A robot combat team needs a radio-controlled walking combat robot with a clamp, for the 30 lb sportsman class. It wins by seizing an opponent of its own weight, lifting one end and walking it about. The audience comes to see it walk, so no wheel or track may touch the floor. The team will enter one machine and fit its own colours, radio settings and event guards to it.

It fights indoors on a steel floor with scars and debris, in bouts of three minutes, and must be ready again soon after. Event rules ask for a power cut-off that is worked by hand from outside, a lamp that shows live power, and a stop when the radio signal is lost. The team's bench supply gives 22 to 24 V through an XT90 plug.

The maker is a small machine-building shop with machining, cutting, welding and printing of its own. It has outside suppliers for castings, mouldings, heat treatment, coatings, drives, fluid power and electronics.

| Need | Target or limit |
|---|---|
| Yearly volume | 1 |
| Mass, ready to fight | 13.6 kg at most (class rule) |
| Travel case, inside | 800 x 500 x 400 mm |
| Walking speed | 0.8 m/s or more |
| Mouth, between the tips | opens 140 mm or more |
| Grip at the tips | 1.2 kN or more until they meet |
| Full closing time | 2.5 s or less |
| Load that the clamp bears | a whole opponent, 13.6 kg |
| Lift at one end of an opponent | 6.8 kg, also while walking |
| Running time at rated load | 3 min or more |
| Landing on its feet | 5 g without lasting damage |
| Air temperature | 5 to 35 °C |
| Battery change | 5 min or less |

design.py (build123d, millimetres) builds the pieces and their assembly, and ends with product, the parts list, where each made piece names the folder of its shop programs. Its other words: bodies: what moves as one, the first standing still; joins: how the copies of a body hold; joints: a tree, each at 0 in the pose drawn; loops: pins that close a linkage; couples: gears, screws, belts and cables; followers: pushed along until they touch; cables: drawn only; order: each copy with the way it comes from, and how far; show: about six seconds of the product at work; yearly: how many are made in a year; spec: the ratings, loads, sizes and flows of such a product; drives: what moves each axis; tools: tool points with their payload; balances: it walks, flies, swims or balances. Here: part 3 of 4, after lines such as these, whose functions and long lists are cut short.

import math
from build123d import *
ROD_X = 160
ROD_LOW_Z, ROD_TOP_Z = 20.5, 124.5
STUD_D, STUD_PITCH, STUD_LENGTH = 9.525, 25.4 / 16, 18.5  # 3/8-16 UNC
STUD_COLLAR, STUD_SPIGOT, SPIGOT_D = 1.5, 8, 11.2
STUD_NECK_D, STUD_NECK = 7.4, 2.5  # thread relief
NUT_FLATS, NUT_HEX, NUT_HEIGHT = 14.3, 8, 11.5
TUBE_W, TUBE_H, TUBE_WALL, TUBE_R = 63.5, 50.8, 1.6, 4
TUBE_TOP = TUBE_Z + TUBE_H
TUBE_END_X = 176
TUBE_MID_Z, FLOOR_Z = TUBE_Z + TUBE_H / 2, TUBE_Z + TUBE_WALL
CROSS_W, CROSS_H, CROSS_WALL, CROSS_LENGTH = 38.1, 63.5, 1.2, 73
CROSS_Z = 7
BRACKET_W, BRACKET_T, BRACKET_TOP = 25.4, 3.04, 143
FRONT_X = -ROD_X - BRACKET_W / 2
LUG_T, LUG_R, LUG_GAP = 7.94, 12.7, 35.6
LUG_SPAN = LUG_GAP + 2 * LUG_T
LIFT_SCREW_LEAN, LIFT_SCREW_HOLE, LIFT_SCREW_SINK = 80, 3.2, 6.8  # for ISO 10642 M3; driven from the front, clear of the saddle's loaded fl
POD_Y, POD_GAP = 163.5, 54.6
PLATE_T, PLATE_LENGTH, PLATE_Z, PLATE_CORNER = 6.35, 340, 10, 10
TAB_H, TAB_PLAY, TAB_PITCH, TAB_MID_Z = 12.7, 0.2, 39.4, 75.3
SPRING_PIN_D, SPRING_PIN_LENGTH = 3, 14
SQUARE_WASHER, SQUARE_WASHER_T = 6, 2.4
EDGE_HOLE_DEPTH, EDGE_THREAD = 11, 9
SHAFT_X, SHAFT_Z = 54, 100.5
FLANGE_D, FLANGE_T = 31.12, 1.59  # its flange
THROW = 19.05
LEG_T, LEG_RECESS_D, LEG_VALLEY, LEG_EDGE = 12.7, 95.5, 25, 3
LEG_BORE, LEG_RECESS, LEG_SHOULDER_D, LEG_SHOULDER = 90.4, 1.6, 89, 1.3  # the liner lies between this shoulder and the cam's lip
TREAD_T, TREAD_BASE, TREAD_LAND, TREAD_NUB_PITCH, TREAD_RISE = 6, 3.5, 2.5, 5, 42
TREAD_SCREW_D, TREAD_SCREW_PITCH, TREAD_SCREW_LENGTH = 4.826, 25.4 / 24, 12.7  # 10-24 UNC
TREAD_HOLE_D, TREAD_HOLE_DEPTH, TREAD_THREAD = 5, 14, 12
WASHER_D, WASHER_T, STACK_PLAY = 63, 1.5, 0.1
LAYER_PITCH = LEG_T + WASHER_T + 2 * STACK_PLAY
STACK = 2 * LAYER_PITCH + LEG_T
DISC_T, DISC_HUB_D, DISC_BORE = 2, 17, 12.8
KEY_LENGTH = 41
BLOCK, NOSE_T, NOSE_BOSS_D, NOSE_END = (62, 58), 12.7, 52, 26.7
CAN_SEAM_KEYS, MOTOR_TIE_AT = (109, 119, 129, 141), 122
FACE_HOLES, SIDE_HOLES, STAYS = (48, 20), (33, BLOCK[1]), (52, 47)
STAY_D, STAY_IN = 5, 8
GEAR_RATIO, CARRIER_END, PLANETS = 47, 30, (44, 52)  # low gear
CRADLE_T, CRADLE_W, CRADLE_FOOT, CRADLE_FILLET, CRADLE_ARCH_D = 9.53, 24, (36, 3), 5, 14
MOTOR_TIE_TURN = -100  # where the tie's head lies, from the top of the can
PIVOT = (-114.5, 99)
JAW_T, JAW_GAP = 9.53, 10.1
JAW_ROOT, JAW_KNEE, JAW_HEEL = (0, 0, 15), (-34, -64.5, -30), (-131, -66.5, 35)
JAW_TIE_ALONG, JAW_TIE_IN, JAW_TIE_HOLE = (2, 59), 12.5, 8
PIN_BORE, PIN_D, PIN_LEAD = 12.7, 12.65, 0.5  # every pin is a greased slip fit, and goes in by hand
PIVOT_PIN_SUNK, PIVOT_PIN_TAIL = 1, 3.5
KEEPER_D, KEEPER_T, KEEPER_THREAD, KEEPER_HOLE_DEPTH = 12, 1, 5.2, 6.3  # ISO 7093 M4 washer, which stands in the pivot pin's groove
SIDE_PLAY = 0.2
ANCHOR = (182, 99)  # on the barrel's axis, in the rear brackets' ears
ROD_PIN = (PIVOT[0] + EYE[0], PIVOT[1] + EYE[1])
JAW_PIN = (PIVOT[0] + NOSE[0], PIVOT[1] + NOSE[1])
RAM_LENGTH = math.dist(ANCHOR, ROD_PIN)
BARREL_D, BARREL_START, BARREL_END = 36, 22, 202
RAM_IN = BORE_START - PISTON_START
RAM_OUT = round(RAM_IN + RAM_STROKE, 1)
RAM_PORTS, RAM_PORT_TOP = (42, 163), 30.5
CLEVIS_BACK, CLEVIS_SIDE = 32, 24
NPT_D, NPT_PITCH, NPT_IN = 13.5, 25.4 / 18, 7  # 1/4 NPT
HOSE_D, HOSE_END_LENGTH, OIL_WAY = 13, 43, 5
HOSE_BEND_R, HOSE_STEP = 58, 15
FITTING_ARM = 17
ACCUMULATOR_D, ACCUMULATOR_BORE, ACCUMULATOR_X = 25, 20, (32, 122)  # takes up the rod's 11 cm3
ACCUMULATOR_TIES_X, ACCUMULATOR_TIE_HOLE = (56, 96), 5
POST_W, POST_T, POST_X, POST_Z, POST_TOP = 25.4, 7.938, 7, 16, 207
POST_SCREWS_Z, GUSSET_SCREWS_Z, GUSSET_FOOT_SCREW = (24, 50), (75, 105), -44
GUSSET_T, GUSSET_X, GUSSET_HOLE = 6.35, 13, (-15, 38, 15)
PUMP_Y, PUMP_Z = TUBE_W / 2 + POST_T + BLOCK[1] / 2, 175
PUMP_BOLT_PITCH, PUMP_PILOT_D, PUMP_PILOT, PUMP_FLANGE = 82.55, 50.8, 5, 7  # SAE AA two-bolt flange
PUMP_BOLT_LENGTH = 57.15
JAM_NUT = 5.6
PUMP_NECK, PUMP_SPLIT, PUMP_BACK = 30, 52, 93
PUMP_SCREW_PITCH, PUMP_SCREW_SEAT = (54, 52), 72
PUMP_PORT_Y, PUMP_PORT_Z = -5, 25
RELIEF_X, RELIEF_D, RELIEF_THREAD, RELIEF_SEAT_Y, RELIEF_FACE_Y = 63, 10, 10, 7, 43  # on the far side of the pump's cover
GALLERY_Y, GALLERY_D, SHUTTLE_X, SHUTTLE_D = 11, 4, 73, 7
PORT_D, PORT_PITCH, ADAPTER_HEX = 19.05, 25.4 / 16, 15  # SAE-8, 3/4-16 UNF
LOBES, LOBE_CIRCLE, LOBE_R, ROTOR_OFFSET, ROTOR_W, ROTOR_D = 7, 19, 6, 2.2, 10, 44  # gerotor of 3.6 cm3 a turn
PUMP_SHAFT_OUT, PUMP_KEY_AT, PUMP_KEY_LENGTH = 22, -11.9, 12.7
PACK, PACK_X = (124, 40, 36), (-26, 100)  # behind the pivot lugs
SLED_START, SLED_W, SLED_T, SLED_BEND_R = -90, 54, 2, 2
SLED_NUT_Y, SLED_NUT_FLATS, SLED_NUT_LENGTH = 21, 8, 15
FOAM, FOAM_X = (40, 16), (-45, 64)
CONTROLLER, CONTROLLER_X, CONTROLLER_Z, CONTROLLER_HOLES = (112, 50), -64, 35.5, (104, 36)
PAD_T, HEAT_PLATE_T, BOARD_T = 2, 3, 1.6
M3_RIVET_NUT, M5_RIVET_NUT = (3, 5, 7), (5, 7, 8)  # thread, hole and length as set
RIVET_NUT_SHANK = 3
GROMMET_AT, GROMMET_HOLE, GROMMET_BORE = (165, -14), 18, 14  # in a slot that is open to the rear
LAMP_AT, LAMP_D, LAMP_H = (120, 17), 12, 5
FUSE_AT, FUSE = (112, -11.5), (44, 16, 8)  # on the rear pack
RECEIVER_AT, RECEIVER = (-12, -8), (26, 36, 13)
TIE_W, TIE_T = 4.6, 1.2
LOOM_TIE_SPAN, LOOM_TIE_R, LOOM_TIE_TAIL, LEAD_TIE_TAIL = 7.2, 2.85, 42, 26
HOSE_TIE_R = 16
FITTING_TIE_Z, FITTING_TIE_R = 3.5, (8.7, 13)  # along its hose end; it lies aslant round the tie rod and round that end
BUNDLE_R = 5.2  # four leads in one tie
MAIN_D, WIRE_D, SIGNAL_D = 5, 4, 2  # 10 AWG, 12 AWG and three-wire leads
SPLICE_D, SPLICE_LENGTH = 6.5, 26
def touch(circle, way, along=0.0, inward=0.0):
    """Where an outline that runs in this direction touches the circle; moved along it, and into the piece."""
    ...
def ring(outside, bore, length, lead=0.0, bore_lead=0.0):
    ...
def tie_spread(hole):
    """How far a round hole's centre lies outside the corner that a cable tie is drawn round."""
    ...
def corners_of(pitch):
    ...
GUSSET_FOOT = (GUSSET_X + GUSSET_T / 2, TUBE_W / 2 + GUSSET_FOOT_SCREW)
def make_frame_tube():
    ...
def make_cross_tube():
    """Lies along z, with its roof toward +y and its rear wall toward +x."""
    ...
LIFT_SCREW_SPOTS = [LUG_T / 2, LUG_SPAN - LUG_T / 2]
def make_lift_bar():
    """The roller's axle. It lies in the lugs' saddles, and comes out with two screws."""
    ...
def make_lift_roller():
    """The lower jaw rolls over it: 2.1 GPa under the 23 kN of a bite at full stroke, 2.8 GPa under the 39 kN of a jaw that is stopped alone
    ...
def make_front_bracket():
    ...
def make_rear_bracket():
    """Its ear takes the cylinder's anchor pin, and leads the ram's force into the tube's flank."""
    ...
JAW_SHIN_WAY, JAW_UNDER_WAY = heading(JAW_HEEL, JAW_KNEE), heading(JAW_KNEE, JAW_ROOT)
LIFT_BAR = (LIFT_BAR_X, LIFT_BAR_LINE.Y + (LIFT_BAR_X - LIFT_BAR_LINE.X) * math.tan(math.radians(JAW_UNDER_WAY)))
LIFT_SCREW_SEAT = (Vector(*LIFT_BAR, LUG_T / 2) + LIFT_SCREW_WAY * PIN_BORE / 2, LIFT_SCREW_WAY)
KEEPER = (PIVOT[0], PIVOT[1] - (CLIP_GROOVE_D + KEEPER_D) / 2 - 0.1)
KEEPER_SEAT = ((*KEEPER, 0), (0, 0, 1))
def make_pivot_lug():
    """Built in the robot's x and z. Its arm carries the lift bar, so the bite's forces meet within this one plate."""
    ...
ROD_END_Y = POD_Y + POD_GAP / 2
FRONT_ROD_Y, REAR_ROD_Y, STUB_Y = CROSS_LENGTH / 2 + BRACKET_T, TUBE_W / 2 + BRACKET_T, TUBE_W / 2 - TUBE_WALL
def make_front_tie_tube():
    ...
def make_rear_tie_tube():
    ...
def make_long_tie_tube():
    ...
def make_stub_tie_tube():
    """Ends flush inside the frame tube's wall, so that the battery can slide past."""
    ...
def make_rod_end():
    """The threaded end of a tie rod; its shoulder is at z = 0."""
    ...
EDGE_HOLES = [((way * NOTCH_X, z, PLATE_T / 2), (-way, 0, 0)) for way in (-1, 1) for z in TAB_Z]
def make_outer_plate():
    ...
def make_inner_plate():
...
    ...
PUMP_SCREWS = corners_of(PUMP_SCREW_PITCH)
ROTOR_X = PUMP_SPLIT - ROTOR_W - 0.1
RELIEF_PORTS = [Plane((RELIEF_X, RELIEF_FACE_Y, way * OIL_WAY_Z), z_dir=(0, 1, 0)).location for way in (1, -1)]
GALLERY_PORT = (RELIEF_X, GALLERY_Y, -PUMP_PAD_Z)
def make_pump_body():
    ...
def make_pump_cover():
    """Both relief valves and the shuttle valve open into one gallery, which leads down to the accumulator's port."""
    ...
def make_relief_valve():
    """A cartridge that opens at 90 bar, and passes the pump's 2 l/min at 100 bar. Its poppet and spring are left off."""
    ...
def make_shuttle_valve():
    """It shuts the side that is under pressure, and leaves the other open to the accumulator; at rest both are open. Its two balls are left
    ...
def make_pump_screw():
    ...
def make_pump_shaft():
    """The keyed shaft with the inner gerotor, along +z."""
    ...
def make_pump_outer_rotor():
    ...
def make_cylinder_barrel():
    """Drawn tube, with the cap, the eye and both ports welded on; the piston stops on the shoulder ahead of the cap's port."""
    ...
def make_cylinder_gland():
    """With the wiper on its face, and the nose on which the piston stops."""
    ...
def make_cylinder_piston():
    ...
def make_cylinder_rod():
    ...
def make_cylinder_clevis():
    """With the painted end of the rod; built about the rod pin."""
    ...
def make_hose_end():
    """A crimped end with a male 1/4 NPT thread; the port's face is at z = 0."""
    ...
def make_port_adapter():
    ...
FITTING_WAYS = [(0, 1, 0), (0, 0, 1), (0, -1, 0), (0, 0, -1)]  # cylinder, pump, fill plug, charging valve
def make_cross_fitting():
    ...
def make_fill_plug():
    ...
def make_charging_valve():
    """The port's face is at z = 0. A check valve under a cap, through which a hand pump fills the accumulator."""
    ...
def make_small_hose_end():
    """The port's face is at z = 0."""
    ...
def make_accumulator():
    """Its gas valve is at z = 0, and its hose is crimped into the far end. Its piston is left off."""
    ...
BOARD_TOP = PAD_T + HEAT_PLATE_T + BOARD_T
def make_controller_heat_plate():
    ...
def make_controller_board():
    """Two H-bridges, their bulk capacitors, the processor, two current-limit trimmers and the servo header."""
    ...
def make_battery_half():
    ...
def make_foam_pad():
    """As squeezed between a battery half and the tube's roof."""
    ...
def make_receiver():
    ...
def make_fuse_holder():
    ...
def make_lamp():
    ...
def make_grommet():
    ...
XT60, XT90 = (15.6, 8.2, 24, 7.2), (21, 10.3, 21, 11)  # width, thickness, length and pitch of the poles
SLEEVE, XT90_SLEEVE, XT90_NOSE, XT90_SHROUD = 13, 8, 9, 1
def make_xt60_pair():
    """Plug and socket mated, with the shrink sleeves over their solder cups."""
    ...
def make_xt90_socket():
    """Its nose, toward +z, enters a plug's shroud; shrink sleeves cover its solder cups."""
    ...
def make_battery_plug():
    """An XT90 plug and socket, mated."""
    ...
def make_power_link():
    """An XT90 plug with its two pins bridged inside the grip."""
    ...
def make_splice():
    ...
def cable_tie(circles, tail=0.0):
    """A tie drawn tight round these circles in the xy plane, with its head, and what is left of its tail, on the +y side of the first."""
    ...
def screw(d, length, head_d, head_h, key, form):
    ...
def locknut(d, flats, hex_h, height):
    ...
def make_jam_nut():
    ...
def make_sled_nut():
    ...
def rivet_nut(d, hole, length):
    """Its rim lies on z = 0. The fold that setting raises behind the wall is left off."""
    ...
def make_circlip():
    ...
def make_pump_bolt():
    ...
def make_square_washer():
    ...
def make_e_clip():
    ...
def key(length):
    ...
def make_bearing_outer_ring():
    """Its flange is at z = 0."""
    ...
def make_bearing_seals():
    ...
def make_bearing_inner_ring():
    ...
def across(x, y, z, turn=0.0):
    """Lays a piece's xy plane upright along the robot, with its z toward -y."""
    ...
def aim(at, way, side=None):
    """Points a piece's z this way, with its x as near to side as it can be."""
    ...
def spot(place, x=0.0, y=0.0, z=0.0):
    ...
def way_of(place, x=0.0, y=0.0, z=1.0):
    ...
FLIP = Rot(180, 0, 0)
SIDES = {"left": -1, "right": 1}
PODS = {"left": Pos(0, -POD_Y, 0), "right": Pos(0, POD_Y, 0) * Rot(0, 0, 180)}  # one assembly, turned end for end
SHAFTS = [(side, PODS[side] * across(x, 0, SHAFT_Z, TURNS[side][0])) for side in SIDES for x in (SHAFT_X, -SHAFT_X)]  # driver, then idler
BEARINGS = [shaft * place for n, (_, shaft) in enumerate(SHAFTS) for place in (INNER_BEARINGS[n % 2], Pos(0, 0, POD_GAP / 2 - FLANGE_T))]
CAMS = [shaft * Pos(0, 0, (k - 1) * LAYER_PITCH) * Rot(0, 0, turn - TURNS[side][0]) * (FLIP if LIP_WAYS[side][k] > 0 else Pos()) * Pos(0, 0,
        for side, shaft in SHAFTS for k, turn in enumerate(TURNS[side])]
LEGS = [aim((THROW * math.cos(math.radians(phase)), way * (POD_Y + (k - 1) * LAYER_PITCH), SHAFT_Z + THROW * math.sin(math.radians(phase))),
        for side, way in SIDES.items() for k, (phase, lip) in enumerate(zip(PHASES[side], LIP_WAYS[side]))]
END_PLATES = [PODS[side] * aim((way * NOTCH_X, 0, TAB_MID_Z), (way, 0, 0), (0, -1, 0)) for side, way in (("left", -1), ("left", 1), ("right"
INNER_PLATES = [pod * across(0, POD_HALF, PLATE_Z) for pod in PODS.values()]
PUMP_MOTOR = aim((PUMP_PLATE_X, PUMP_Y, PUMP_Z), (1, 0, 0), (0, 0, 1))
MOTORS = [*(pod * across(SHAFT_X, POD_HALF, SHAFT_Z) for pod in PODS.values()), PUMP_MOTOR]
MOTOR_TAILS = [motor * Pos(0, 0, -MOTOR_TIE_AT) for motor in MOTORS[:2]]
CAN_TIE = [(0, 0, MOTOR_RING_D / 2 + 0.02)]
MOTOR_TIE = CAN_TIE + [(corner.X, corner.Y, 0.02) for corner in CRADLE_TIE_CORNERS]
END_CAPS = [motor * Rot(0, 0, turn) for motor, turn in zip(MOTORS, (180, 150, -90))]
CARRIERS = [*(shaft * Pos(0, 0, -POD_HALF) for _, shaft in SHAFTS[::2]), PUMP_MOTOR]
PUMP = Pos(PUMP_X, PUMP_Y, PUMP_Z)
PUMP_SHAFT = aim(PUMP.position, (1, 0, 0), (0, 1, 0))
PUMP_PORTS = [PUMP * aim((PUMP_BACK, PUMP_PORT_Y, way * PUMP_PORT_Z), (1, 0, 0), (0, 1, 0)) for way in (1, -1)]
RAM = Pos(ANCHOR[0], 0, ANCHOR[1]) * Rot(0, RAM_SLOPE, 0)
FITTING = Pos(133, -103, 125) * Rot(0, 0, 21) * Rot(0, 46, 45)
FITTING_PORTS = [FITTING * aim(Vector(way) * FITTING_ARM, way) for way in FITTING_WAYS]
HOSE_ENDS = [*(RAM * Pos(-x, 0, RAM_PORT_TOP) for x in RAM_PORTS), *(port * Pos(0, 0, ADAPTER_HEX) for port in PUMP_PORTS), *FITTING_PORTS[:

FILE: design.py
TIE_RODS = [(way * ROD_X, side * inner, side * ROD_END_Y, ROD_TOP_Z) for way, inner in ((-1, FRONT_ROD_Y), (1, REAR_ROD_Y)) for side in (-1, 1)] + [(-ROD_X, ROD_END_Y, -ROD_END_Y, ROD_LOW_Z)]
TIE_TUBES = [aim((x, a, z), (0, b - a, 0)) * Pos(0, 0, STUD_COLLAR) for x, a, b, z in TIE_RODS]
STUB_TUBES = [aim((ROD_X, side * STUB_Y, ROD_LOW_Z), (0, side, 0), (0, 0, 1)) for side in (1, -1)]
ROD_ENDS = [aim((x, y, z), (0, y - other, 0), (0, 0, 1)) for x, a, b, z in TIE_RODS for y, other in ((a, b), (b, a))] + [place * Pos(0, 0, ROD_END_Y - STUB_Y) for place in STUB_TUBES]
ACCUMULATOR = aim((ACCUMULATOR_X[0], (TUBE_W + ACCUMULATOR_D) / 2, TUBE_MID_Z), (1, 0, 0), (0, -1, 0))
SMALL_HOSE_END = PUMP * Pos(GALLERY_PORT) * FLIP
ACCUMULATOR_TIE = [(0, 0, ACCUMULATOR_D / 2 + 0.02), *((ACCUMULATOR_D / 2 + TUBE_WALL, way * ACCUMULATOR_D / 2, 0.02) for way in (-1, 1))]
POST_SCREWS = [aim((POST_X, TUBE_W / 2, z), (0, 1, 0)) for z in POST_SCREWS_Z]
LIFT_AXLE = across(LIFT_BAR[0], LUG_SPAN / 2, LIFT_BAR[1], LIFT_SCREW_LEAN)
KEEPER_PLACE = aim((KEEPER[0], LUG_SPAN / 2, KEEPER[1]), (0, 1, 0))
ROD_PIN_PLACE = across(ROD_PIN[0], CLEVIS_SIDE / 2, ROD_PIN[1])
JAW_OUTSIDE = JAW_GAP / 2 + JAW_T
JAW_TIE_SPAN = JAW_TIE_IN - tie_spread(JAW_TIE_HOLE)
JAW_TIES = [across(JAW_PIN[0], 0, JAW_PIN[1]) * Pos(touch(JAW_HEEL, JAW_SHIN_WAY, along, JAW_TIE_SPAN / 2)) * Rot(0, 0, JAW_SHIN_WAY + 180) * Rot(0, 90, 0) for along in JAW_TIE_ALONG]
CONTROLLERS = [aim((CONTROLLER_X, way * TUBE_W / 2, CONTROLLER_Z), (0, way, 0), (-way, 0, 0)) for way in (-1, 1)]
PACK_TOP = FLOOR_Z + SLED_T + PACK[2]
BATTERY_PLUG = aim((119, -21, 76), (-9, -3, -2), (0, 1, 0))
PLUGS = [aim((-20, -61, 117), (47, -42, 1), (0, 0, 1)), aim((-35, -4, 130), (10, -43, -9), (1, 0, 0.5)), aim((2, -92, 84), (5, -2, 10), (0, 1, 0)),
         aim((-96, 22, 131), (46, -22, 14), (0, 0, -1)), aim((-138, 37, 158), (0, 0, 1), (1, -0.4, 0)),  # left walk supply, left motor, right motor, pump supply, pump motor
         aim((56, -64, 50), (-1, 0, 0), (0, 0, -1))]  # right walk supply
LINK = aim((86, -100, 147), (7, -3, 6), (3, -6, -5))
BENCH_SOCKET = aim((44, -29, 146), (-9, -1, 4), (0, 6, -9))
SPLICES = [aim((-16, -33, 141), (7, -7, -1), (1, 1, 2)) * Pos(way * (SPLICE_D / 2 + 0.3), 0, 0) for way in (1, -1)]  # minus, plus
HOSE_CROSSING = aim((270, -27, 216), (2, -1, 4), (3, 1, -1))
HOSE_TIES = [HOSE_CROSSING * aim((0, 0, z), way, (-way[1], way[0], lean)) for z, way, lean in ((-0.9, (1, 0, 0), 0.6), (0.9, (0, 1, 0), 0))]  # lashed crosswise
LEAD_TIE_AT, LEAD_TIE_WAY = Vector(58, -83, 138), (-7, 4, 0)
STAY_TIE_AT, STAY_TIE_R = Vector(11, -89, 121.5), 9
STAY_TIE = [(0, 0, STAY_TIE_R), (SHAFT_X - STAYS[0] / 2 - STAY_TIE_AT.X, STAY_TIE_AT.Z - SHAFT_Z - STAYS[1] / 2, STAY_D / 2 + 0.02)]  # binds the loom to the left gearmotor
BUNDLE_TIE_AT, BUNDLE_TIE_WAY = Vector(-22, -95, 82), (8, -3, 6)
PAIR_TIE_AT, PAIR_TIE_WAY = Vector(-131, 69, 58), (-3, 0, 9)
STAY_TIED = [(x * STAYS[1] / 2, y * STAYS[0] / 2, STAY_D / 2 + 0.02) for x, y in ((1, 1), (-1, 1), (-1, -1), (1, -1))]
WRAP_TIE = [*STAY_TIED[:2], (0, 0, WRAP_R + WRAP_T + 0.02), *STAY_TIED[2:], (0, 0, WRAP_R + WRAP_T + 0.02)]
FITTING_TIE_AT, FITTING_TIE_WAY = spot(HOSE_ENDS[4], z=FITTING_TIE_Z), way_of(HOSE_ENDS[4]) + (0, 1, 0)
FITTING_TIE_SPAN = Axis((ROD_X, 0, ROD_TOP_Z), (0, 1, 0)).intersect(Plane(FITTING_TIE_AT, z_dir=FITTING_TIE_WAY)) - FITTING_TIE_AT

if __name__ == "__main__":
    rod_end, locknut_38, jam_nut, circlip = make_rod_end(), locknut(STUD_D, NUT_FLATS, NUT_HEX, NUT_HEIGHT), make_jam_nut(), make_circlip()
    front_tie_tube, rear_tie_tube, stub_tie_tube = make_front_tie_tube(), make_rear_tie_tube(), make_stub_tie_tube()
    front_bracket, rear_bracket, pivot_lug, m3x14 = make_front_bracket(), make_rear_bracket(), make_pivot_lug(), screw(3, 14, 5.5, 3, 2.5, "cap")
    outer_plate, inner_plate, end_plate = make_outer_plate(), make_inner_plate(), make_end_plate()
    drive_camshaft, idler_camshaft, shaft_key = make_drive_camshaft(), make_idler_camshaft(), key(KEY_LENGTH)
    cam, leg, tread, leg_washer, end_disc = make_cam(), make_leg(), make_tread(), make_leg_washer(), make_end_disc()
    outer_ring, bearing_seals, inner_ring = make_bearing_outer_ring(), make_bearing_seals(), make_bearing_inner_ring()
    leg_liner, bearing_shim, relief_valve, lift_bar_screw = make_leg_liner(), ring(DISC_HUB_D, DISC_BORE, FLANGE_T), make_relief_valve(), screw(3, 20, 6.72, 1.86, 2, "countersunk")
    nose, case, flange, mount, stay = make_gearmotor_nose(), make_gearbox_case(), make_gearbox_flange(), make_motor_mount(), make_gearmotor_stay()
    can, end_cap, armature, carrier = make_motor_can(), make_motor_end_cap(), make_motor_armature(), make_gearbox_carrier()
    pump_screw, pump_bolt, port_adapter, hose_end = make_pump_screw(), make_pump_bolt(), make_port_adapter(), make_hose_end()
    controller_pad, heat_plate, board, cell_guard = make_controller_pad(), make_controller_heat_plate(), make_controller_board(), make_cell_guard()
    battery_half, foam_pad, xt60_pair, xt90_socket, splice = make_battery_half(), make_foam_pad(), make_xt60_pair(), make_xt90_socket(), make_splice()
    tread_screw, face_screw, m3x16 = screw(TREAD_SCREW_D, TREAD_SCREW_LENGTH, 9.2, 1.5, 2.4, "button"), screw(5, 16, 11.2, 3.1, 3, "countersunk"), screw(3, 16, 5.5, 3, 2.5, "cap")
    m5x16, m6x16, m3_rivet_nut, m5_rivet_nut = screw(5, 16, 9.5, 2.75, 3, "button"), screw(6, 16, 10.5, 3.3, 4, "button"), rivet_nut(*M3_RIVET_NUT), rivet_nut(*M5_RIVET_NUT)
    square_washer, spring_pin = make_square_washer(), ring(SPRING_PIN_D, 1.8, SPRING_PIN_LENGTH, 0.3)
    jaw_tie = cable_tie([(x * JAW_OUTSIDE, y * JAW_TIE_SPAN / 2, 0.02) for x, y in ((1, 1), (-1, 1), (-1, -1), (1, -1))])
    motor_cradle, motor_tie, hose_tie, accumulator_tie = make_motor_cradle(), cable_tie(MOTOR_TIE), cable_tie([(0, 0, HOSE_TIE_R)]), cable_tie(ACCUMULATOR_TIE)
    tabs = [(plate, way * TAB_PITCH / 2) for plate in END_PLATES for way in (-1, 1)]
    assembly = Compound(children=[
        Pos(0, 0, TUBE_MID_Z) * make_frame_tube(),  # Frame tube-1
        across(FRONT_X + CROSS_W / 2, 0, CROSS_Z + CROSS_H / 2) * make_cross_tube(),  # Cross tube-1
        LIFT_AXLE * make_lift_bar(),  # Lift bar-1
        LIFT_AXLE * Pos(0, 0, LUG_T + SIDE_PLAY) * make_lift_roller(),  # Lift roller-1
        *[LIFT_AXLE * aim((0, PIN_D / 2, z), (0, 1, 0)) * lift_bar_screw for z in LIFT_SCREW_SPOTS],  # Lift bar screw
        *[across(0, y, 0) * front_bracket for y in (BRACKET_T - FRONT_ROD_Y, FRONT_ROD_Y)],  # Front bracket
        *[across(0, y, 0) * rear_bracket for y in (BRACKET_T - REAR_ROD_Y, REAR_ROD_Y)],  # Rear bracket
        *[across(0, y, 0) * pivot_lug for y in (-LUG_GAP / 2, LUG_SPAN / 2)],  # Pivot lug
        *[place * front_tie_tube for place in TIE_TUBES[:2]],  # Front tie tube
        *[place * rear_tie_tube for place in TIE_TUBES[2:4]],  # Rear tie tube
        TIE_TUBES[4] * make_long_tie_tube(),  # Long tie tube-1
        *[place * stub_tie_tube for place in STUB_TUBES],  # Stub tie tube
        *[place * rod_end for place in ROD_ENDS],  # Rod end
        *[place * Pos(0, 0, PLATE_T if abs(place.position.Y) > POD_Y else BRACKET_T) * locknut_38 for place in ROD_ENDS],  # Rod nut
        *[place * inner_plate for place in INNER_PLATES],  # Inner plate
        *[pod * across(0, -POD_HALF, PLATE_Z) * Rot(0, 180, 0) * outer_plate for pod in PODS.values()],  # Outer plate
        *[(place if place.position.X > 0 else place * Pos(0, 0, PLATE_T) * FLIP) * end_plate for place in END_PLATES],  # End plate
        *[plate * Pos(-TAB_Y, z, PLATE_T) * square_washer for plate, z in tabs],  # Square washer
        *[plate * Pos(-TAB_Y, z, PLATE_T + SQUARE_WASHER_T) * m3x16 for plate, z in tabs],  # End plate screw
        *[plate * Pos(TAB_Y, z, PLATE_T - SPRING_PIN_LENGTH) * spring_pin for plate, z in tabs],  # Spring pin
        *[place * outer_ring for place in BEARINGS],  # Bearing outer ring
        *[place * bearing_seals for place in BEARINGS],  # Bearing seals
        *[place * inner_ring for place in BEARINGS],  # Bearing inner ring
        *[shaft * drive_camshaft for _, shaft in SHAFTS[::2]],  # Drive camshaft
        *[shaft * idler_camshaft for _, shaft in SHAFTS[1::2]],  # Idler camshaft
        *[shaft * shaft_key for _, shaft in SHAFTS],  # Shaft key
        *[place * Pos(0, 0, 0.05) * circlip for place in (*(shaft * Pos(0, 0, CIRCLIP_Z) for _, shaft in SHAFTS[::2]), ROD_PIN_PLACE * Pos(0, 0, ROD_PIN_GROOVE[1]))],  # Shaft circlip
        *[shaft * Pos(0, 0, -POD_GAP / 2) * bearing_shim for _, shaft in SHAFTS[::2]],  # Bearing shim
        *[place * cam for place in CAMS],  # Cam
        *[shaft * Pos(0, 0, way * LAYER_PITCH / 2 - WASHER_T / 2) * leg_washer for _, shaft in SHAFTS for way in (-1, 1)],  # Leg washer
        *[shaft * turn * Pos(0, 0, STACK / 2 + STACK_PLAY) * end_disc for _, shaft in SHAFTS for turn in (FLIP, Pos())],  # End disc
        *[place * leg for place in LEGS],  # Leg
        *[place * Pos(way * SHAFT_X, 0, LEG_SHOULDER) * leg_liner for place in LEGS for way in (-1, 1)],  # Leg liner
        *[place * tread for place in LEGS],  # Tread
        *[place * aim(at - along * TREAD_LAND, -along) * tread_screw for place in LEGS for at, along in TREAD_HOLES],  # Tread screw
        *[motor * nose for motor in MOTORS],  # Gearmotor nose
        *[motor * case for motor in MOTORS],  # Gearbox case
        *[motor * flange for motor in MOTORS],  # Gearbox flange
        *[motor * mount for motor in MOTORS],  # Motor mount
        *[motor * Pos(corner) * stay for motor in MOTORS for corner in corners_of(STAYS)],  # Gearmotor stay
        *[motor * can for motor in MOTORS],  # Motor can
        *[place * end_cap for place in END_CAPS],  # Motor end cap
        *[motor * armature for motor in MOTORS],  # Motor armature
        *[place * carrier for place in CARRIERS],  # Gearbox carrier
        *[motor * Pos(corner + (0, 0, PLATE_T)) * face_screw for motor in MOTORS for corner in corners_of(FACE_HOLES)],  # Gearmotor screw
        *[tail * Pos(0, 0, -CRADLE_T / 2) * motor_cradle for tail in MOTOR_TAILS],  # Motor cradle
        *[tail * Rot(0, 0, MOTOR_TIE_TURN) * motor_tie for tail in MOTOR_TAILS],  # Motor tie
        PUMP_MOTOR * Pos(0, 0, -WRAP_END) * Rot(0, 0, -45) * make_gearbox_wrap(),  # Gearbox wrap-1
        across(PIVOT[0], 0, PIVOT[1]) * make_beak(),  # Beak-1
        aim((PIVOT[0], PIVOT_PIN_SUNK - LUG_SPAN / 2, PIVOT[1]), (0, 1, 0)) * make_pivot_pin(),  # Pivot pin-1
        KEEPER_PLACE * ring(KEEPER_D, 4.3, KEEPER_T),  # Pin keeper-1
        KEEPER_PLACE * Pos(0, 0, KEEPER_T) * screw(4, 5, 7.6, 2.2, 2.5, "button"),  # Keeper screw-1
        aim((PIVOT[0], -SLEEVE_LENGTH / 2, PIVOT[1]), (0, 1, 0)) * make_pivot_sleeve(),  # Pivot sleeve-1
        ROD_PIN_PLACE * make_rod_pin(),  # Rod pin-1
        across(JAW_PIN[0], -JAW_GAP / 2, JAW_PIN[1]) * make_jaw_plate(),  # Jaw plate-1
        across(JAW_PIN[0], JAW_OUTSIDE, JAW_PIN[1]) * make_right_jaw_plate(),  # Right jaw plate-1
        across(JAW_PIN[0], JAW_GAP / 2, JAW_PIN[1]) * make_jaw_bush(),  # Jaw bush-1
        across(JAW_PIN[0], -JAW_OUTSIDE, JAW_PIN[1]) * screw(8, 40, 13, 8, 6, "cap"),  # Jaw bolt-1
        across(JAW_PIN[0], JAW_OUTSIDE, JAW_PIN[1]) * FLIP * locknut(8, 13, 6.8, 9.2),  # Jaw nut-1
        *[place * jaw_tie for place in JAW_TIES],  # Jaw tie
        RAM * make_cylinder_barrel(),  # Cylinder barrel-1
        RAM * make_cylinder_gland(),  # Cylinder gland-1
        RAM * make_cylinder_piston(),  # Cylinder piston-1
        RAM * make_cylinder_rod(),  # Cylinder rod-1
        RAM * Pos(-RAM_LENGTH, 0, 0) * make_cylinder_clevis(),  # Cylinder clevis-1
        aim((ANCHOR[0], -REAR_ROD_Y, ANCHOR[1]), (0, 1, 0)) * make_anchor_pin(),  # Anchor pin-1
        aim((ANCHOR[0], ANCHOR_GROOVE[1] + 0.05 - REAR_ROD_Y, ANCHOR[1]), (0, 1, 0), (-1, 0, 0)) * make_e_clip(),  # Anchor clip-1
        Pos(POST_X, (TUBE_W + POST_T) / 2, 0) * make_pump_post(),  # Pump post-1
        aim((GUSSET_X, TUBE_W / 2, TUBE_TOP), (1, 0, 0), (0, 1, 0)) * make_post_gusset(),  # Post gusset-1
        *[place * m5_rivet_nut for place in POST_SCREWS],  # Post rivet nut

        *[place * Pos(0, 0, POST_T) * m5x16 for place in POST_SCREWS],  # Post screw
        Pos(*GUSSET_FOOT, TUBE_TOP - TUBE_WALL) * FLIP * screw(3, 8, 5.5, 3, 2.5, "cap"),  # Gusset foot screw-1
        *[aim((GUSSET_X + GUSSET_T / 2, TUBE_W / 2 + POST_T, z), (0, 1, 0)) * m3x16 for z in GUSSET_SCREWS_Z],  # Gusset screw
        *[aim((POST_X, TUBE_W / 2, PUMP_Z + way * SIDE_HOLES[0] / 2), (0, -1, 0)) * m6x16 for way in (-1, 1)],  # Pump motor screw
        PUMP_MOTOR * make_pump_plate(),  # Pump plate-1
        PUMP_MOTOR * Pos(0, 0, PLATE_T) * make_pump_spacer(),  # Pump spacer-1
        PUMP_MOTOR * make_coupling(),  # Coupling-1
        PUMP * make_pump_body(),  # Pump body-1
        PUMP * make_pump_cover(),  # Pump cover-1
        *[PUMP * port * relief_valve for port in RELIEF_PORTS],  # Relief valve
        PUMP * Pos(SHUTTLE_X, 0, 0) * make_shuttle_valve(),  # Shuttle valve-1
        *[PUMP_SHAFT * Pos(corner + (0, 0, PUMP_SCREW_SEAT)) * pump_screw for corner in PUMP_SCREWS],  # Pump cover screw
        PUMP_SHAFT * Rot(0, 0, 90) * make_pump_shaft(),  # Pump shaft-1
        PUMP_SHAFT * Pos(ROTOR_OFFSET, 0, 0) * make_pump_outer_rotor(),  # Pump outer rotor-1
        PUMP_SHAFT * Rot(0, 0, 90) * Pos(0, 0, PUMP_KEY_AT) * key(PUMP_KEY_LENGTH),  # Pump key-1
        *[PUMP_SHAFT * Pos(0, way * PUMP_BOLT_PITCH / 2, PUMP_FLANGE) * pump_bolt for way in (1, -1)],  # Pump bolt
        *[PUMP_MOTOR * Pos(way * PUMP_BOLT_PITCH / 2, 0, 0) * FLIP * Rot(0, 0, 90) * locknut_38 for way in (1, -1)],  # Pump nut
        *[PUMP_MOTOR * Pos(way * PUMP_BOLT_PITCH / 2, 0, PLATE_T) * Rot(0, 0, 90) * jam_nut for way in (1, -1)],  # Pump jam nut
        *[port * port_adapter for port in PUMP_PORTS],  # Port adapter
        *[place * hose_end for place in HOSE_ENDS],  # Hose end
        FITTING * make_cross_fitting(),  # Cross fitting-1
        FITTING_PORTS[2] * make_fill_plug(),  # Fill plug-1
        FITTING_PORTS[3] * make_charging_valve(),  # Charging valve-1
        SMALL_HOSE_END * make_small_hose_end(),  # Small hose end-1
        ACCUMULATOR * make_accumulator(),  # Accumulator-1
        *[ACCUMULATOR * Pos(0, 0, x - ACCUMULATOR_X[0]) * accumulator_tie for x in ACCUMULATOR_TIES_X],  # Accumulator tie
        *[place * Pos(corner) * m3_rivet_nut for place in CONTROLLERS for corner in corners_of(CONTROLLER_HOLES)],  # Controller rivet nut
        *[place * controller_pad for place in CONTROLLERS],  # Controller pad
        *[place * Pos(0, 0, PAD_T) * heat_plate for place in CONTROLLERS],  # Controller heat plate
        *[place * Pos(0, 0, PAD_T + HEAT_PLATE_T) * board for place in CONTROLLERS],  # Controller board
        *[place * Pos(corner + (0, 0, BOARD_TOP)) * m3x14 for place in CONTROLLERS for corner in corners_of(CONTROLLER_HOLES)],  # Controller screw
        Pos(0, 0, FLOOR_Z) * make_battery_sled(),  # Battery sled-1
        *[Pos(x, 0, FLOOR_Z + SLED_T) * battery_half for x in PACK_X],  # Battery half
        *[aim((sum(PACK_X) / 2, way * PACK[1] / 2, PACK_TOP - PACK[2] / 2), (0, way, 0), (1, 0, 0)) * cell_guard for way in (-1, 1)],  # Cell guard
        BATTERY_PLUG * make_battery_plug(),  # Battery plug-1
        aim((TUBE_END_X + SLED_T, SLED_NUT_Y, SLED_NUT_Z), (1, 0, 0)) * screw(5, 10, 9.5, 2.75, 3, "button"),  # Sled screw-1
        aim((TUBE_END_X, SLED_NUT_Y, SLED_NUT_Z), (-1, 0, 0), (0, 1, 0)) * make_sled_nut(),  # Sled nut-1
        Pos(*RECEIVER_AT, TUBE_TOP) * make_receiver(),  # Receiver-1
        Pos(*FUSE_AT, PACK_TOP) * make_fuse_holder(),  # Fuse holder-1
        Pos(*LAMP_AT, TUBE_TOP) * make_lamp(),  # Power lamp-1
        Pos(*GROMMET_AT, TUBE_TOP) * make_grommet(),  # Grommet-1
        *[place * xt60_pair for place in PLUGS],  # XT60 plug
        *[place * xt90_socket for place in (LINK, BENCH_SOCKET)],  # XT90 socket
        LINK * Pos(0, 0, XT90[2] / 2) * make_power_link(),  # Power link-1
        *[place * splice for place in SPLICES],  # Splice
        *[Pos(x, 0, PACK_TOP) * foam_pad for x in FOAM_X],  # Foam pad
        PLUGS[0] * Pos(0, 0, -17) * Rot(0, 0, 90) * cable_tie([(0, way * LOOM_TIE_SPAN / 2, LOOM_TIE_R) for way in (1, -1)]),  # Loom tie-1
        PLUGS[0] * Pos(0, 0, 21) * Rot(0, 180, 0) * cable_tie([(way * LOOM_TIE_SPAN / 2, 0, LOOM_TIE_R) for way in (-1, 1)], LOOM_TIE_TAIL),  # Long loom tie-1
        *[place * hose_tie for place in HOSE_TIES],  # Hose tie
        aim(LEAD_TIE_AT, LEAD_TIE_WAY, (-3, -6, -5)) * cable_tie([(0, 0, MAIN_D / 2)], LEAD_TIE_TAIL),  # Lead tie-1
        aim(STAY_TIE_AT, (0, 1, 0), (1, 0, 0)) * cable_tie(STAY_TIE),  # Stay tie-1
        aim(BUNDLE_TIE_AT, BUNDLE_TIE_WAY, (3, 8, 0)) * Rot(0, 0, 180) * cable_tie([(0, 0, BUNDLE_R)]),  # Bundle tie-1
        aim(PAIR_TIE_AT, PAIR_TIE_WAY, (-1, 0, 0)) * cable_tie([(way * WIRE_D / 2, 0, WIRE_D / 2 + 0.1) for way in (1, -1)]),  # Pair tie-1
        PUMP_MOTOR * Pos(0, 0, -MOTOR_TIE_AT) * Rot(0, 0, 180) * cable_tie(CAN_TIE),  # Pump motor tie-1
        PUMP_MOTOR * Pos(0, 0, TIE_W - WRAP_END) * Rot(0, 0, -90) * cable_tie(WRAP_TIE),  # Wrap tie-1
        aim(FITTING_TIE_AT, FITTING_TIE_WAY, FITTING_TIE_SPAN) * cable_tie([(FITTING_TIE_SPAN.length, 0, FITTING_TIE_R[0]), (0, 0, FITTING_TIE_R[1])]),  # Fitting tie-1
    ])


# ---------------------------------------------------------------- product

def made(folder, material, finish, **more):
    return {"folder": folder, "material": material, "finish": finish, **more}


def bought(name, finish, material, grams=None, **more):
    return {"bought": name, "finish": finish, "material": material, **({"grams": grams} if grams else {}), **more}


def thread(male, d, pitch, start, end):
    return {"male": male, "d": d, "pitch": round(pitch, 4), "from": list(start), "to": list(end)}


def axial(male, d, pitch, start, end):
    return [thread(male, d, pitch, (0, 0, start), (0, 0, end))]


def tapped_holes(holes, d, pitch, length):
    return [thread(False, d, pitch, at, Vector(at) + Vector(along) * length) for at, along in holes]


def copies(name, *numbers):
    return [f"{name}-{n}" for n in numbers]


STRUCTURAL, ALLOY, TOOL = "structural steel S355", "alloy steel 42CrMo4", "tool steel O1"
ALUMINIUM, STRONG_ALUMINIUM = "aluminium 6061-T6", "aluminium 7075-T6"
FRAME_PAINT, YELLOW, PURPLE = "#1f2021 paint", "#f0bd2a plastic", "#6a2c9c plastic"
GEARMOTOR = "18 V brushed DC motor with three-speed planetary gearbox in an aluminium mount, 47:1 in low, 60 A peak"
GEROTOR = "two-way hydraulic pump with cycloidal gerotor, 3.57 cm3 a turn, 138 bar, SAE AA flange, with two 90 bar relief valves and a shuttle valve"
CYLINDER = "double-acting hydraulic cylinder, 30 bore x 88.9 stroke, 207 bar"
BEARING = "FR8-2RS C3 flanged ball bearing 12.7 x 28.575 x 7.94"
DRIVER = "two-channel brushed motor controller, 30 V, 2 x 60 A peak, current limit, low-voltage cut-off, 5 V output"

pieces = {
    "Frame tube": made("frame_tube", STRUCTURAL, FRAME_PAINT),
    "Cross tube": made("cross_tube", STRUCTURAL, FRAME_PAINT),
    "Lift bar": made("lift_bar", ALLOY, "blackened steel"),
    "Lift roller": made("lift_roller", TOOL, "blackened steel"),
    "Front bracket": made("front_bracket", STRUCTURAL, FRAME_PAINT),
    "Rear bracket": made("rear_bracket", STRUCTURAL, FRAME_PAINT),
    "Pivot lug": made("pivot_lug", STRUCTURAL, FRAME_PAINT, threads=tapped_holes([LIFT_SCREW_SEAT], 3, 0.5, EDGE_THREAD) + tapped_holes([KEEPER_SEAT], 4, 0.7, KEEPER_THREAD)),
    "Front tie tube": made("front_tie_tube", ALLOY, "steel"),
    "Rear tie tube": made("rear_tie_tube", ALLOY, "steel"),
    "Long tie tube": made("long_tie_tube", ALLOY, "steel"),
    "Stub tie tube": made("stub_tie_tube", ALLOY, "steel"),
    "Rod end": made("rod_end", STRUCTURAL, "steel", threads=axial(True, STUD_D, STUD_PITCH, STUD_NECK, STUD_LENGTH)),
    "Inner plate": made("inner_plate", ALUMINIUM, "aluminium", threads=tapped_holes(EDGE_HOLES, 3, 0.5, EDGE_THREAD)),
    "Outer plate": made("outer_plate", ALUMINIUM, "aluminium"),
    "End plate": made("end_plate", ALUMINIUM, "aluminium"),
    "Drive camshaft": made("drive_camshaft", STRONG_ALUMINIUM, "aluminium"),
    "Idler camshaft": made("idler_camshaft", STRONG_ALUMINIUM, "aluminium"),
    "Cam": made("cam", ALUMINIUM, "aluminium"),
    "Leg washer": made("leg_washer", "PP", "#8c9094 plastic"),
    "End disc": made("end_disc", "HDPE", "#55585a plastic"),
    "Leg": made("leg", "HDPE", "#f1f1ee plastic", threads=tapped_holes(TREAD_HOLES, TREAD_SCREW_D, TREAD_SCREW_PITCH, TREAD_THREAD)),
    "Tread": made("tread", "rubber", "#94773c rubber"),
    "Beak": made("beak", TOOL, "steel"),
    "Jaw plate": made("jaw_plate", TOOL, "steel"),
    "Right jaw plate": made("right_jaw_plate", TOOL, "steel"),
    "Pivot pin": made("pivot_pin", ALLOY, "steel"),
    "Rod pin": made("rod_pin", ALLOY, "steel"),
    "Anchor pin": made("anchor_pin", STRONG_ALUMINIUM, "aluminium"),
    "Pivot sleeve": made("pivot_sleeve", ALLOY, "steel"),
    "Jaw bush": made("jaw_bush", TOOL, "steel"),
    "Pump post": made("pump_post", ALUMINIUM, "aluminium"),
    "Post gusset": made("post_gusset", ALUMINIUM, "aluminium", threads=tapped_holes(GUSSET_HOLES, 3, 0.5, EDGE_THREAD)),
    "Pump plate": made("pump_plate", ALUMINIUM, "aluminium"),
    "Pump spacer": made("pump_spacer", ALUMINIUM, "aluminium"),
    "Coupling": made("coupling", STRONG_ALUMINIUM, "aluminium"),
    "Gearbox wrap": made("gearbox_wrap", "PET", "white plastic", flexible=True),
    "Battery sled": made("battery_sled", "PC", "clear"),
    "Cell guard": made("cell_guard", "PET", "clear"),
    "Controller pad": made("controller_pad", "PC", "clear"),
    "Motor cradle": made("motor_cradle", "PC", "black plastic"),
    "Gearmotor nose": bought(GEARMOTOR, "aluminium", "aluminium", 140, threads=tapped_holes([(corner, (0, 0, -1)) for corner in corners_of(FACE_HOLES)], 5, 0.8, NOSE_T - 1)
                             + tapped_holes([(corner - (0, 0, NOSE_T / 2), (0, -corner.Y / abs(corner.Y), 0)) for corner in corners_of(SIDE_HOLES)], 6, 1, 11)),
    "Gearbox case": bought(GEARMOTOR, "black plastic", "PA6-GF30", 70),
    "Gearbox flange": bought(GEARMOTOR, "#d9d7cc plastic", "PA6-GF30", 27),
    "Motor mount": bought(GEARMOTOR, "aluminium", "aluminium", 137),
    "Gearmotor stay": bought(GEARMOTOR, "blackened steel", "steel", 14),
    "Motor can": bought(GEARMOTOR, "#585850 paint", "steel", 200),
    "Motor end cap": bought(GEARMOTOR, "#777d76 paint", "zinc", 35),
    "Motor armature": bought(GEARMOTOR, "copper", "steel", 168),
    "Gearbox carrier": bought(GEARMOTOR, "steel", "steel", 72),
    "Pump body": bought(GEROTOR, "#8e8f8c paint", "aluminium", 560, threads=tapped_holes([((PUMP_SPLIT, corner.X, corner.Y), (-1, 0, 0)) for corner in PUMP_SCREWS], 8, 1.25, PUMP_SPLIT - PUMP_NECK)),
    "Pump cover": bought(GEROTOR, "#8e8f8c paint", "aluminium", 440, threads=tapped_holes([((PUMP_BACK, PUMP_PORT_Y, way * PUMP_PORT_Z), (-1, 0, 0)) for way in (1, -1)], PORT_D, PORT_PITCH, 15)
                         + tapped_holes([(GALLERY_PORT, (0, 0, 1))], NPT_D, NPT_PITCH, NPT_IN + 2) + tapped_holes([(port.position, (0, -1, 0)) for port in RELIEF_PORTS], RELIEF_D, 1, RELIEF_THREAD + 2)),
    "Relief valve": bought(GEROTOR, "zinc steel", "steel", threads=axial(True, RELIEF_D, 1, 0, -RELIEF_THREAD)),
    "Shuttle valve": bought(GEROTOR, "steel", "steel"),
    "Pump cover screw": bought(GEROTOR, "blackened steel", "steel", 20, threads=axial(True, 8, 1.25, PUMP_SPLIT - PUMP_SCREW_SEAT, PUMP_NECK + 2 - PUMP_SCREW_SEAT)),
    "Pump shaft": bought(GEROTOR, "steel", "steel", 110),
    "Pump outer rotor": bought(GEROTOR, "steel", "steel", 60),
    "Cylinder barrel": bought(CYLINDER, "black paint", "steel", threads=tapped_holes([((-x, 0, RAM_PORT_TOP), (0, 0, -1)) for x in RAM_PORTS], NPT_D, NPT_PITCH, NPT_IN + 4)),
    "Cylinder gland": bought(CYLINDER, "aluminium", "aluminium"),
    "Cylinder piston": bought(CYLINDER, "aluminium", "aluminium"),
    "Cylinder rod": bought(CYLINDER, "chrome", "steel"),
    "Cylinder clevis": bought(CYLINDER, "black paint", "steel"),
    "Port adapter": bought("aluminium adapter, SAE-8 male with O-ring to 1/4 NPT female, 207 bar", "aluminium", "aluminium", threads=axial(True, PORT_D, PORT_PITCH, 0, -11) + axial(False, NPT_D, NPT_PITCH, ADAPTER_HEX, ADAPTER_HEX - NPT_IN - 4)),
    "Hose end": bought("crimped end for 100R17 hose, 1/4 NPT male swivel, 207 bar", "zinc steel", "steel", threads=axial(True, NPT_D, NPT_PITCH, 6, -NPT_IN)),
    "Cross fitting": bought("aluminium cross fitting, 1/4 NPT female, 207 bar", "aluminium", "aluminium", threads=tapped_holes([(Vector(way) * FITTING_ARM, -Vector(way)) for way in FITTING_WAYS], NPT_D, NPT_PITCH, NPT_IN + 2)),
    "Fill plug": bought("socket plug, 1/4 NPT", "zinc steel", "steel", threads=axial(True, NPT_D, NPT_PITCH, 2, -NPT_IN)),
    "Charging valve": bought("oil charging valve with check and cap, 1/4 NPT male, 207 bar", "zinc steel", "steel", threads=axial(True, NPT_D, NPT_PITCH, 3, -NPT_IN)),
    "Small hose end": bought("crimped end for DN2 hose, 1/4 NPT male swivel, 400 bar", "zinc steel", "steel", threads=axial(True, NPT_D, NPT_PITCH, 3, -NPT_IN)),
    "Accumulator": bought("hydraulic piston accumulator, 25 cm3, 30 bar, gas at 3 bar", "#26282a paint", "aluminium", 65),
    "Bearing outer ring": bought(BEARING, "steel", "steel", 10),
    "Bearing seals": bought(BEARING, "black rubber", "steel", 4),
    "Bearing inner ring": bought(BEARING, "steel", "steel", 6),
    "Bearing shim": bought("shim washer 12.8 x 17 x 1.59, for a 1/2 inch shaft", "steel", "steel"),
    "Leg liner": bought("carbon-filled PTFE guide strip 9.7 x 1", "dark grey plastic", "PTFE", flexible=True),
    "Controller heat plate": bought(DRIVER, "aluminium", "aluminium", 40),
    "Controller board": bought(DRIVER, "black plastic", "FR4", 45),
    "Battery half": bought("lithium-polymer pack, 3 cells, 11.1 V 5.8 Ah 30C, with balance lead", "#27406e plastic", "cells", 400),
    "Receiver": bought("2.4 GHz radio receiver, 5 V, with failsafe", "black plastic", "ABS", 10),
    "Fuse holder": bought("flat in-line holder with a slow 100 A 32 V MIDI fuse", "black plastic", "PA6", 15),
    "Power lamp": bought("self-adhesive LED lamp 24 V 0.3 W", "green plastic", "PC", 2),
    "Grommet": bought("rubber grommet for an 18 mm hole", "black rubber", "rubber"),
    "XT60 plug": bought("XT60 plug and socket, 60 A", YELLOW, "PA6", 7),
    "Battery plug": bought("XT90 plug and socket, 90 A, 180 A for 10 s", YELLOW, "PA6", 15),
    "XT90 socket": bought("XT90 socket, 90 A, 180 A for 10 s", YELLOW, "PA6", 8),
    "Power link": bought("XT90 loop plug, 90 A, 180 A for 10 s, the removable power switch", YELLOW, "PA6", 7),
    "Splice": bought("insulated Y splice for 10 AWG, 100 A", "black rubber", "copper", 3),
    "Jaw tie": bought("cable tie 4.6 x 120", PURPLE, "PA6", flexible=True),
    "Loom tie": bought("cable tie 4.6 x 120", PURPLE, "PA6", flexible=True),
    "Long loom tie": bought("cable tie 4.6 x 120", PURPLE, "PA6", flexible=True),
    "Hose tie": bought("cable tie 4.6 x 120", PURPLE, "PA6", flexible=True),
    "Lead tie": bought("cable tie 4.6 x 120", PURPLE, "PA6", flexible=True),
    "Stay tie": bought("cable tie 4.6 x 120", PURPLE, "PA6", flexible=True),
    "Pair tie": bought("cable tie 4.6 x 120", PURPLE, "PA6"),
    "Bundle tie": bought("cable tie 4.6 x 120", "white plastic", "PA6", flexible=True),
    "Pump motor tie": bought("cable tie 4.6 x 200", PURPLE, "PA6", flexible=True),
    "Wrap tie": bought("cable tie 4.6 x 300", "white plastic", "PA6", flexible=True),
    "Fitting tie": bought("cable tie 4.6 x 200", PURPLE, "PA6", flexible=True),
    "Accumulator tie": bought("cable tie 4.6 x 200", PURPLE, "PA6", flexible=True),
    "Foam pad": bought("self-adhesive foam strip 16 x 13", "dark grey foam", "foam"),
    "Motor tie": bought("cable tie 4.6 x 200", "#c9ccc8 plastic", "PA6", flexible=True),
    "Rod nut": bought("aluminium nylon-insert locknut 3/8-16 UNC", "aluminium", "aluminium", threads=axial(False, STUD_D, STUD_PITCH, 0, NUT_HEX)),
    "Pump nut": bought("aluminium nylon-insert locknut 3/8-16 UNC", "aluminium", "aluminium", threads=axial(False, STUD_D, STUD_PITCH, 0, NUT_HEX)),
    "Pump jam nut": bought("aluminium jam nut 3/8-16 UNC", "aluminium", "aluminium", threads=axial(False, STUD_D, STUD_PITCH, 0, JAM_NUT)),
    "Controller rivet nut": bought("rivet nut M3, small rim", "zinc steel", "steel", threads=axial(False, 3, 0.5, -RIVET_NUT_SHANK, -M3_RIVET_NUT[2])),
    "Post rivet nut": bought("rivet nut M5, small rim", "zinc steel", "steel", threads=axial(False, 5, 0.8, -RIVET_NUT_SHANK, -M5_RIVET_NUT[2])),
    "Shaft circlip": bought("external retaining ring 5100-50, for a 1/2 inch shaft", "blackened steel", "spring steel", flexible=True),
    "Pump bolt": bought("aluminium hexagon bolt 3/8-16 UNC x 2 1/4", "aluminium", "aluminium", threads=axial(True, STUD_D, STUD_PITCH, 0, -PUMP_BOLT_LENGTH)),
    "Tread screw": bought("aluminium low-head socket screw 10-24 UNC x 1/2", "black anodised aluminium", "aluminium", threads=axial(True, TREAD_SCREW_D, TREAD_SCREW_PITCH, 0, -TREAD_SCREW_LENGTH)),
    "Shaft key": bought("parallel key 1/8 x 1/8 x 1 5/8 inch", "steel", "steel"),
    "Pump key": bought("parallel key 1/8 x 1/8 x 1/2 inch", "steel", "steel"),
    "Spring pin": bought("spring pin ISO 8752 3 x 14", "blackened steel", "steel"),
    "Square washer": bought("square washer M3, 6 x 6 x 2.4", "zinc steel", "steel"),
    "Pin keeper": bought("large washer ISO 7093 M4, 12 x 1", "zinc steel", "steel"),
    "Sled nut": bought("coupling nut DIN 6334 M5, plain", FRAME_PAINT, "steel", threads=axial(False, 5, 0.8, 0, SLED_NUT_LENGTH)),
    "Anchor clip": {"bought": "DIN6799 10"},
    "End plate screw": {"bought": "ISO4762 M3x16", "finish": "blackened steel"},
    "Gusset screw": {"bought": "ISO4762 M3x16"},
    "Gusset foot screw": {"bought": "ISO4762 M3x8"},
    "Controller screw": {"bought": "ISO4762 M3x14"},
    "Gearmotor screw": {"bought": "ISO10642 M5x16"},
    "Post screw": {"bought": "ISO7380 M5x16"},
    "Sled screw": {"bought": "ISO7380 M5x10"},
    "Keeper screw": {"bought": "ISO7380 M4x5"},
    "Lift bar screw": {"bought": "ISO10642 M3x20", "finish": "blackened steel"},
    "Pump motor screw": {"bought": "ISO7380 M6x16"},
    "Jaw bolt": {"bought": "ISO4762 M8x40"},  # class 12.9
    "Jaw nut": {"bought": "ISO7040 M8"},
}

bodies, joints, loops, couples, drives = {"frame": ["Frame tube-1"]}, [], [], [], []
ACROSS = [0, 1, 0]


def hinge(name, on, moves, at, axis=ACROSS, **more):
    joints.append({"name": name, "type": "hinge", "on": on, "moves": moves, "at": list(at), "axis": list(axis), **more})


def gearmotor(n, joint, axis, peak):
    """Its armature follows the joint that it drives. 30 A gives the rated torque; the controller's current limit sets the peak."""
    bodies[f"{joint} armature"] = [f"Motor armature-{n}"]
    hinge(f"{joint} armature", "frame", f"{joint} armature", MOTORS[n - 1].position, axis)
    couples.append({"follows": f"{joint} armature", "drive": joint, "ratio": GEAR_RATIO, "between": [f"Motor armature-{n}", f"Gearbox carrier-{n}"], "unit": True})
    drives.append({"joint": joint, "by": [f"Motor can-{n}", f"Motor armature-{n}"], "rated": 8.5, "peak": peak, "speed": 3300})


def shaft_copies(n):
    """What turns with camshaft n: 1 and 2 are the left driver and idler, 3 and 4 the right."""
    pair = (2 * n - 1, 2 * n)
    return [f"Shaft key-{n}", *copies("Cam", 3 * n - 2, 3 * n - 1, 3 * n), *copies("Leg washer", *pair), *copies("End disc", *pair), *copies("Bearing inner ring", *pair)]


def tread_screws(n):
    return copies("Tread screw", *range(len(TREAD_HOLES) * (n - 1) + 1, len(TREAD_HOLES) * n + 1))


for p, side in enumerate(SIDES, 1):
    bodies[f"{side} camshaft"] = [f"Drive camshaft-{p}", f"Shaft circlip-{p}", f"Bearing shim-{p}", f"Gearbox carrier-{p}", *shaft_copies(2 * p - 1)]
    bodies[f"{side} idler"] = [f"Idler camshaft-{p}", *shaft_copies(2 * p)]
    hinge(f"{side} walk", "frame", f"{side} camshaft", SHAFTS[2 * p - 2][1].position)
    hinge(f"{side} idler", "frame", f"{side} idler", SHAFTS[2 * p - 1][1].position)
    gearmotor(p, f"{side} walk", ACROSS, 17)
    for k, layer in enumerate(("inner", "middle", "outer")):  # each leg is a coupling rod between its two cams
        name, n = f"{side} {layer} leg", 3 * p - 2 + k
        bodies[name] = [f"Leg-{n}", f"Tread-{n}", *tread_screws(n), *copies("Leg liner", 2 * n - 1, 2 * n)]
        hinge(name, f"{side} camshaft", name, spot(CAMS[6 * p - 6 + k], THROW, 0, LEG_T / 2))
        loops.append({"between": [name, f"{side} idler"], "at": list(spot(CAMS[6 * p - 3 + k], THROW, 0, LEG_T / 2)), "axis": ACROSS})

bodies |= {"pump shaft": ["Coupling-1", "Gearbox carrier-3", "Pump shaft-1", "Pump key-1"], "pump outer rotor": ["Pump outer rotor-1"],
           "beak": ["Beak-1", "Pivot sleeve-1"], "lower jaw": ["Jaw plate-1", "Right jaw plate-1", "Jaw bush-1", "Jaw bolt-1", "Jaw nut-1", *copies("Jaw tie", 1, 2)], "lift roller": ["Lift roller-1"],
           "barrel": ["Cylinder barrel-1", "Cylinder gland-1", *copies("Hose end", 1, 2)], "rod": ["Cylinder rod-1", "Cylinder piston-1", "Cylinder clevis-1", "Rod pin-1", "Shaft circlip-3"]}
hinge("pump", "frame", "pump shaft", PUMP.position, [1, 0, 0])
hinge("pump outer rotor", "frame", "pump outer rotor", spot(PUMP, ROTOR_X, ROTOR_OFFSET), [1, 0, 0])
gearmotor(3, "pump", [1, 0, 0], 9.3)
couples.append({"follows": "pump outer rotor", "drive": "pump", "ratio": (LOBES - 1) / LOBES, "between": ["Pump outer rotor-1", "Pump shaft-1"], "unit": True})
hinge("cylinder swing", "frame", "barrel", RAM.position, range=[-5, 1])

joints.append({"name": "ram", "type": "slide", "on": "barrel", "moves": "rod", "at": list(spot(RAM, -BARREL_END)), "axis": list(way_of(RAM, -1, 0, 0)), "range": [RAM_IN, RAM_OUT]})
hinge("bite", "frame", "beak", (PIVOT[0], 0, PIVOT[1]), [0, -1, 0], range=[-10, 35])
hinge("lift", "beak", "lower jaw", (JAW_PIN[0], 0, JAW_PIN[1]), range=[-20, 85])
hinge("lift roller", "frame", "lift roller", (LIFT_BAR[0], 0, LIFT_BAR[1]))
loops.append({"between": ["rod", "beak"], "at": [ROD_PIN[0], 0, ROD_PIN[1]], "axis": ACROSS})
# The relief valves open at 90 bar and pass all the oil at 100: 6.4 and 7 kN on the piston, and up to 5.7 kN when it pulls. With 3.57 cm3 a turn at 85 %, that asks 6.7 N m of the pump's motor.
# The valves, not the current limit, stop the armature's 75 J at the end of a stroke. 550 rpm give 46 mm/s.
drives.append({"joint": "ram", "by": ["Cylinder barrel-1", "Cylinder rod-1"], "rated": 6400, "peak": 7000, "speed": 46})

# Tubes and brackets are MIG-welded; the thick lugs are bronze-brazed by torch. Every screw that has no locknut carries a nylon locking patch.
joins = [["Cross tube-1", "Frame tube-1", "weld"], ["Sled nut-1", "Frame tube-1", "solder"]]
joins += [[f"Pivot lug-{n}", other, "solder"] for n in (1, 2) for other in ("Frame tube-1", "Cross tube-1")]
joins += [[f"{end} bracket-{n}", other, "weld"] for end, other in (("Front", "Cross tube-1"), ("Rear", "Frame tube-1")) for n in (1, 2)]
LOOM_TIES = ["Loom tie-1", "Long loom tie-1"]
TUBES = [*copies("Front tie tube", 1, 2), *copies("Rear tie tube", 1, 2), "Long tie tube-1"]
# Silver-brazed by torch; a pod's plate holds the stubs in place meanwhile.
joins += [[f"Rod end-{2 * k + n}", tube, "solder"] for k, tube in enumerate(TUBES) for n in (1, 2)]
joins += [[f"Stub tie tube-{n}", other, "solder"] for n in (1, 2) for other in (f"Rod end-{10 + n}", f"Rear bracket-{3 - n}")]
RIVET_NUTS = {"left": copies("Controller rivet nut", 1, 2, 3, 4), "right": copies("Controller rivet nut", 5, 6, 7, 8) + copies("Post rivet nut", 1, 2)}
joins += [[nut, "Frame tube-1", "crimp"] for nuts in RIVET_NUTS.values() for nut in nuts]
joins += [[f"Bearing outer ring-{n}", f"{'Inner' if n % 2 else 'Outer'} plate-{(n + 3) // 4}", "press"] for n in range(1, 9)]
joins += [[f"Spring pin-{n}", other, "press"] for n in range(1, 7) for other in (f"End plate-{(n + 1) // 2}", f"Outer plate-{1 if n < 5 else 2}")]
joins += [[f"Leg liner-{n}", f"Leg-{(n + 1) // 2}", "press"] for n in range(1, 13)]
joins += [["Pivot sleeve-1", "Beak-1", "press"], ["Shuttle valve-1", "Pump cover-1", "press"], ["Cylinder clevis-1", "Cylinder rod-1", "weld"]]
joins += [["Power link-1", "XT90 socket-1", "press"]]  # held only by its sprung pins, and pulled by hand
joins += [[f"Motor cradle-{n}", "Frame tube-1", "glue"] for n in (1, 2)]  # toughened epoxy, on patches of the roof that are masked from the paint
joins += [[f"Battery half-{n}", other, "glue"] for n in (1, 2) for other in ("Battery sled-1", f"Foam pad-{n}")]
joins += [[f"Cell guard-{n}", f"Battery half-{k}", "glue"] for n in (1, 2) for k in (1, 2)]
joins += [["Receiver-1", "Frame tube-1", "glue"], ["Power lamp-1", "Frame tube-1", "glue"], ["Fuse holder-1", "Battery half-2", "glue"], ["Gearbox wrap-1", "Gearbox case-3", "glue"]]
joins += [[f"Accumulator tie-{n}", other, "tie"] for n in (1, 2) for other in ("Accumulator-1", "Frame tube-1")]
joins += [[f"Jaw tie-{n}", "Jaw plate-1", "tie"] for n in (1, 2)] + [[f"Motor tie-{n}", f"Motor {part}-{n}", "tie"] for n in (1, 2) for part in ("can", "cradle")] + [[tie, "XT60 plug-1", "tie"] for tie in LOOM_TIES]
joins += [["Fitting tie-1", "Rear tie tube-1", "tie"], ["Fitting tie-1", "Hose end-5", "tie"], ["Wrap tie-1", "Gearmotor stay-9", "tie"]]
joins += [["Stay tie-1", "Gearmotor stay-2", "tie"], ["Pump motor tie-1", "Motor can-3", "tie"]]


def listed_cable(d, finish, owners, points, ways):
    return {"d": d, "finish": finish, "through": [[owner, [round(v, 2) for v in point], [round(v, 3) for v in way.normalized()]] for owner, point, way in zip(owners, points, ways)]}


def cable(d, finish, start, via, end):
    """From one (point, direction) to another, through the points between."""
    points = [Vector(start[0]), *map(Vector, via), Vector(end[0])]
    ways = [Vector(start[1]), *((b - a).normalized() + (c - b).normalized() for a, b, c in zip(points, points[1:], points[2:])), -Vector(end[1])]
    return listed_cable(d, finish, ["frame"] * len(points), points, ways)


def hose(start, via, end, on="frame"):
    """From one (hose end, distance to the corner on its axis) to another, by way of the corners between; each corner is rounded to the hose's bend."""
    (first, out), (last, back) = (mouth(HOSE_ENDS[n - 1], z=HOSE_END_LENGTH) for n, _ in (start, end))
    corners = [first, first + out * start[1], *map(Vector, via), last + back * end[1], last]
    edges, at = [], first
    for a, b, c in zip(corners, corners[1:], corners[2:]):
        way, onward = (b - a).normalized(), (c - b).normalized()
        reach = HOSE_BEND_R * math.tan(math.radians(way.get_angle(onward) / 2))
        edges += [Edge.make_line(at, b - way * reach), Edge.make_tangent_arc(b - way * reach, way, b + onward * reach)]
        at = b + onward * reach
    edges.append(Edge.make_line(at, last))
    counts = [max(round(edge.length / HOSE_STEP), 1) for edge in edges]
    spots = [(edges[0], 0), *((edge, (k + 1) / count) for edge, count in zip(edges, counts) for k in range(count))]
    return listed_cable(HOSE_D, HOSE, [on, *["frame"] * sum(counts)], [edge @ part for edge, part in spots], [edge % part for edge, part in spots])


def pair(finishes, starts, via, ends, apart=(0, 0, 1), d=WIRE_D):
    """Two leads side by side."""
    shift = Vector(apart).normalized() * (d / 2 + 0.1)
    return [cable(d, finish, start, [Vector(point) + shift * way for point in via], end) for finish, start, end, way in zip(finishes, starts, ends, (1, -1))]


def mouth(place, x=0.0, y=0.0, z=0.0, way=1):
    return spot(place, x, y, z), way_of(place) * way


def poles(n, way):
    """Plus at the flat side, then minus at the bevelled side, as on every XT60."""
    return [mouth(PLUGS[n - 1], x * XT60[3] / 2, 0, way * (XT60[2] / 2 + SLEEVE), way) for x in (1, -1)]


def xt90_poles(place):
    return [mouth(place, x * XT90[3] / 2, 0, -XT90[2] / 2 - XT90_SLEEVE, -1) for x in (-1, 1)]


def spliced(way):
    return [mouth(place, z=way * SPLICE_LENGTH / 2, way=way) for place in SPLICES]


def pads(n, *spots):
    return [mouth(CONTROLLERS[n - 1], x, y, BOARD_TOP) for x, y in spots]
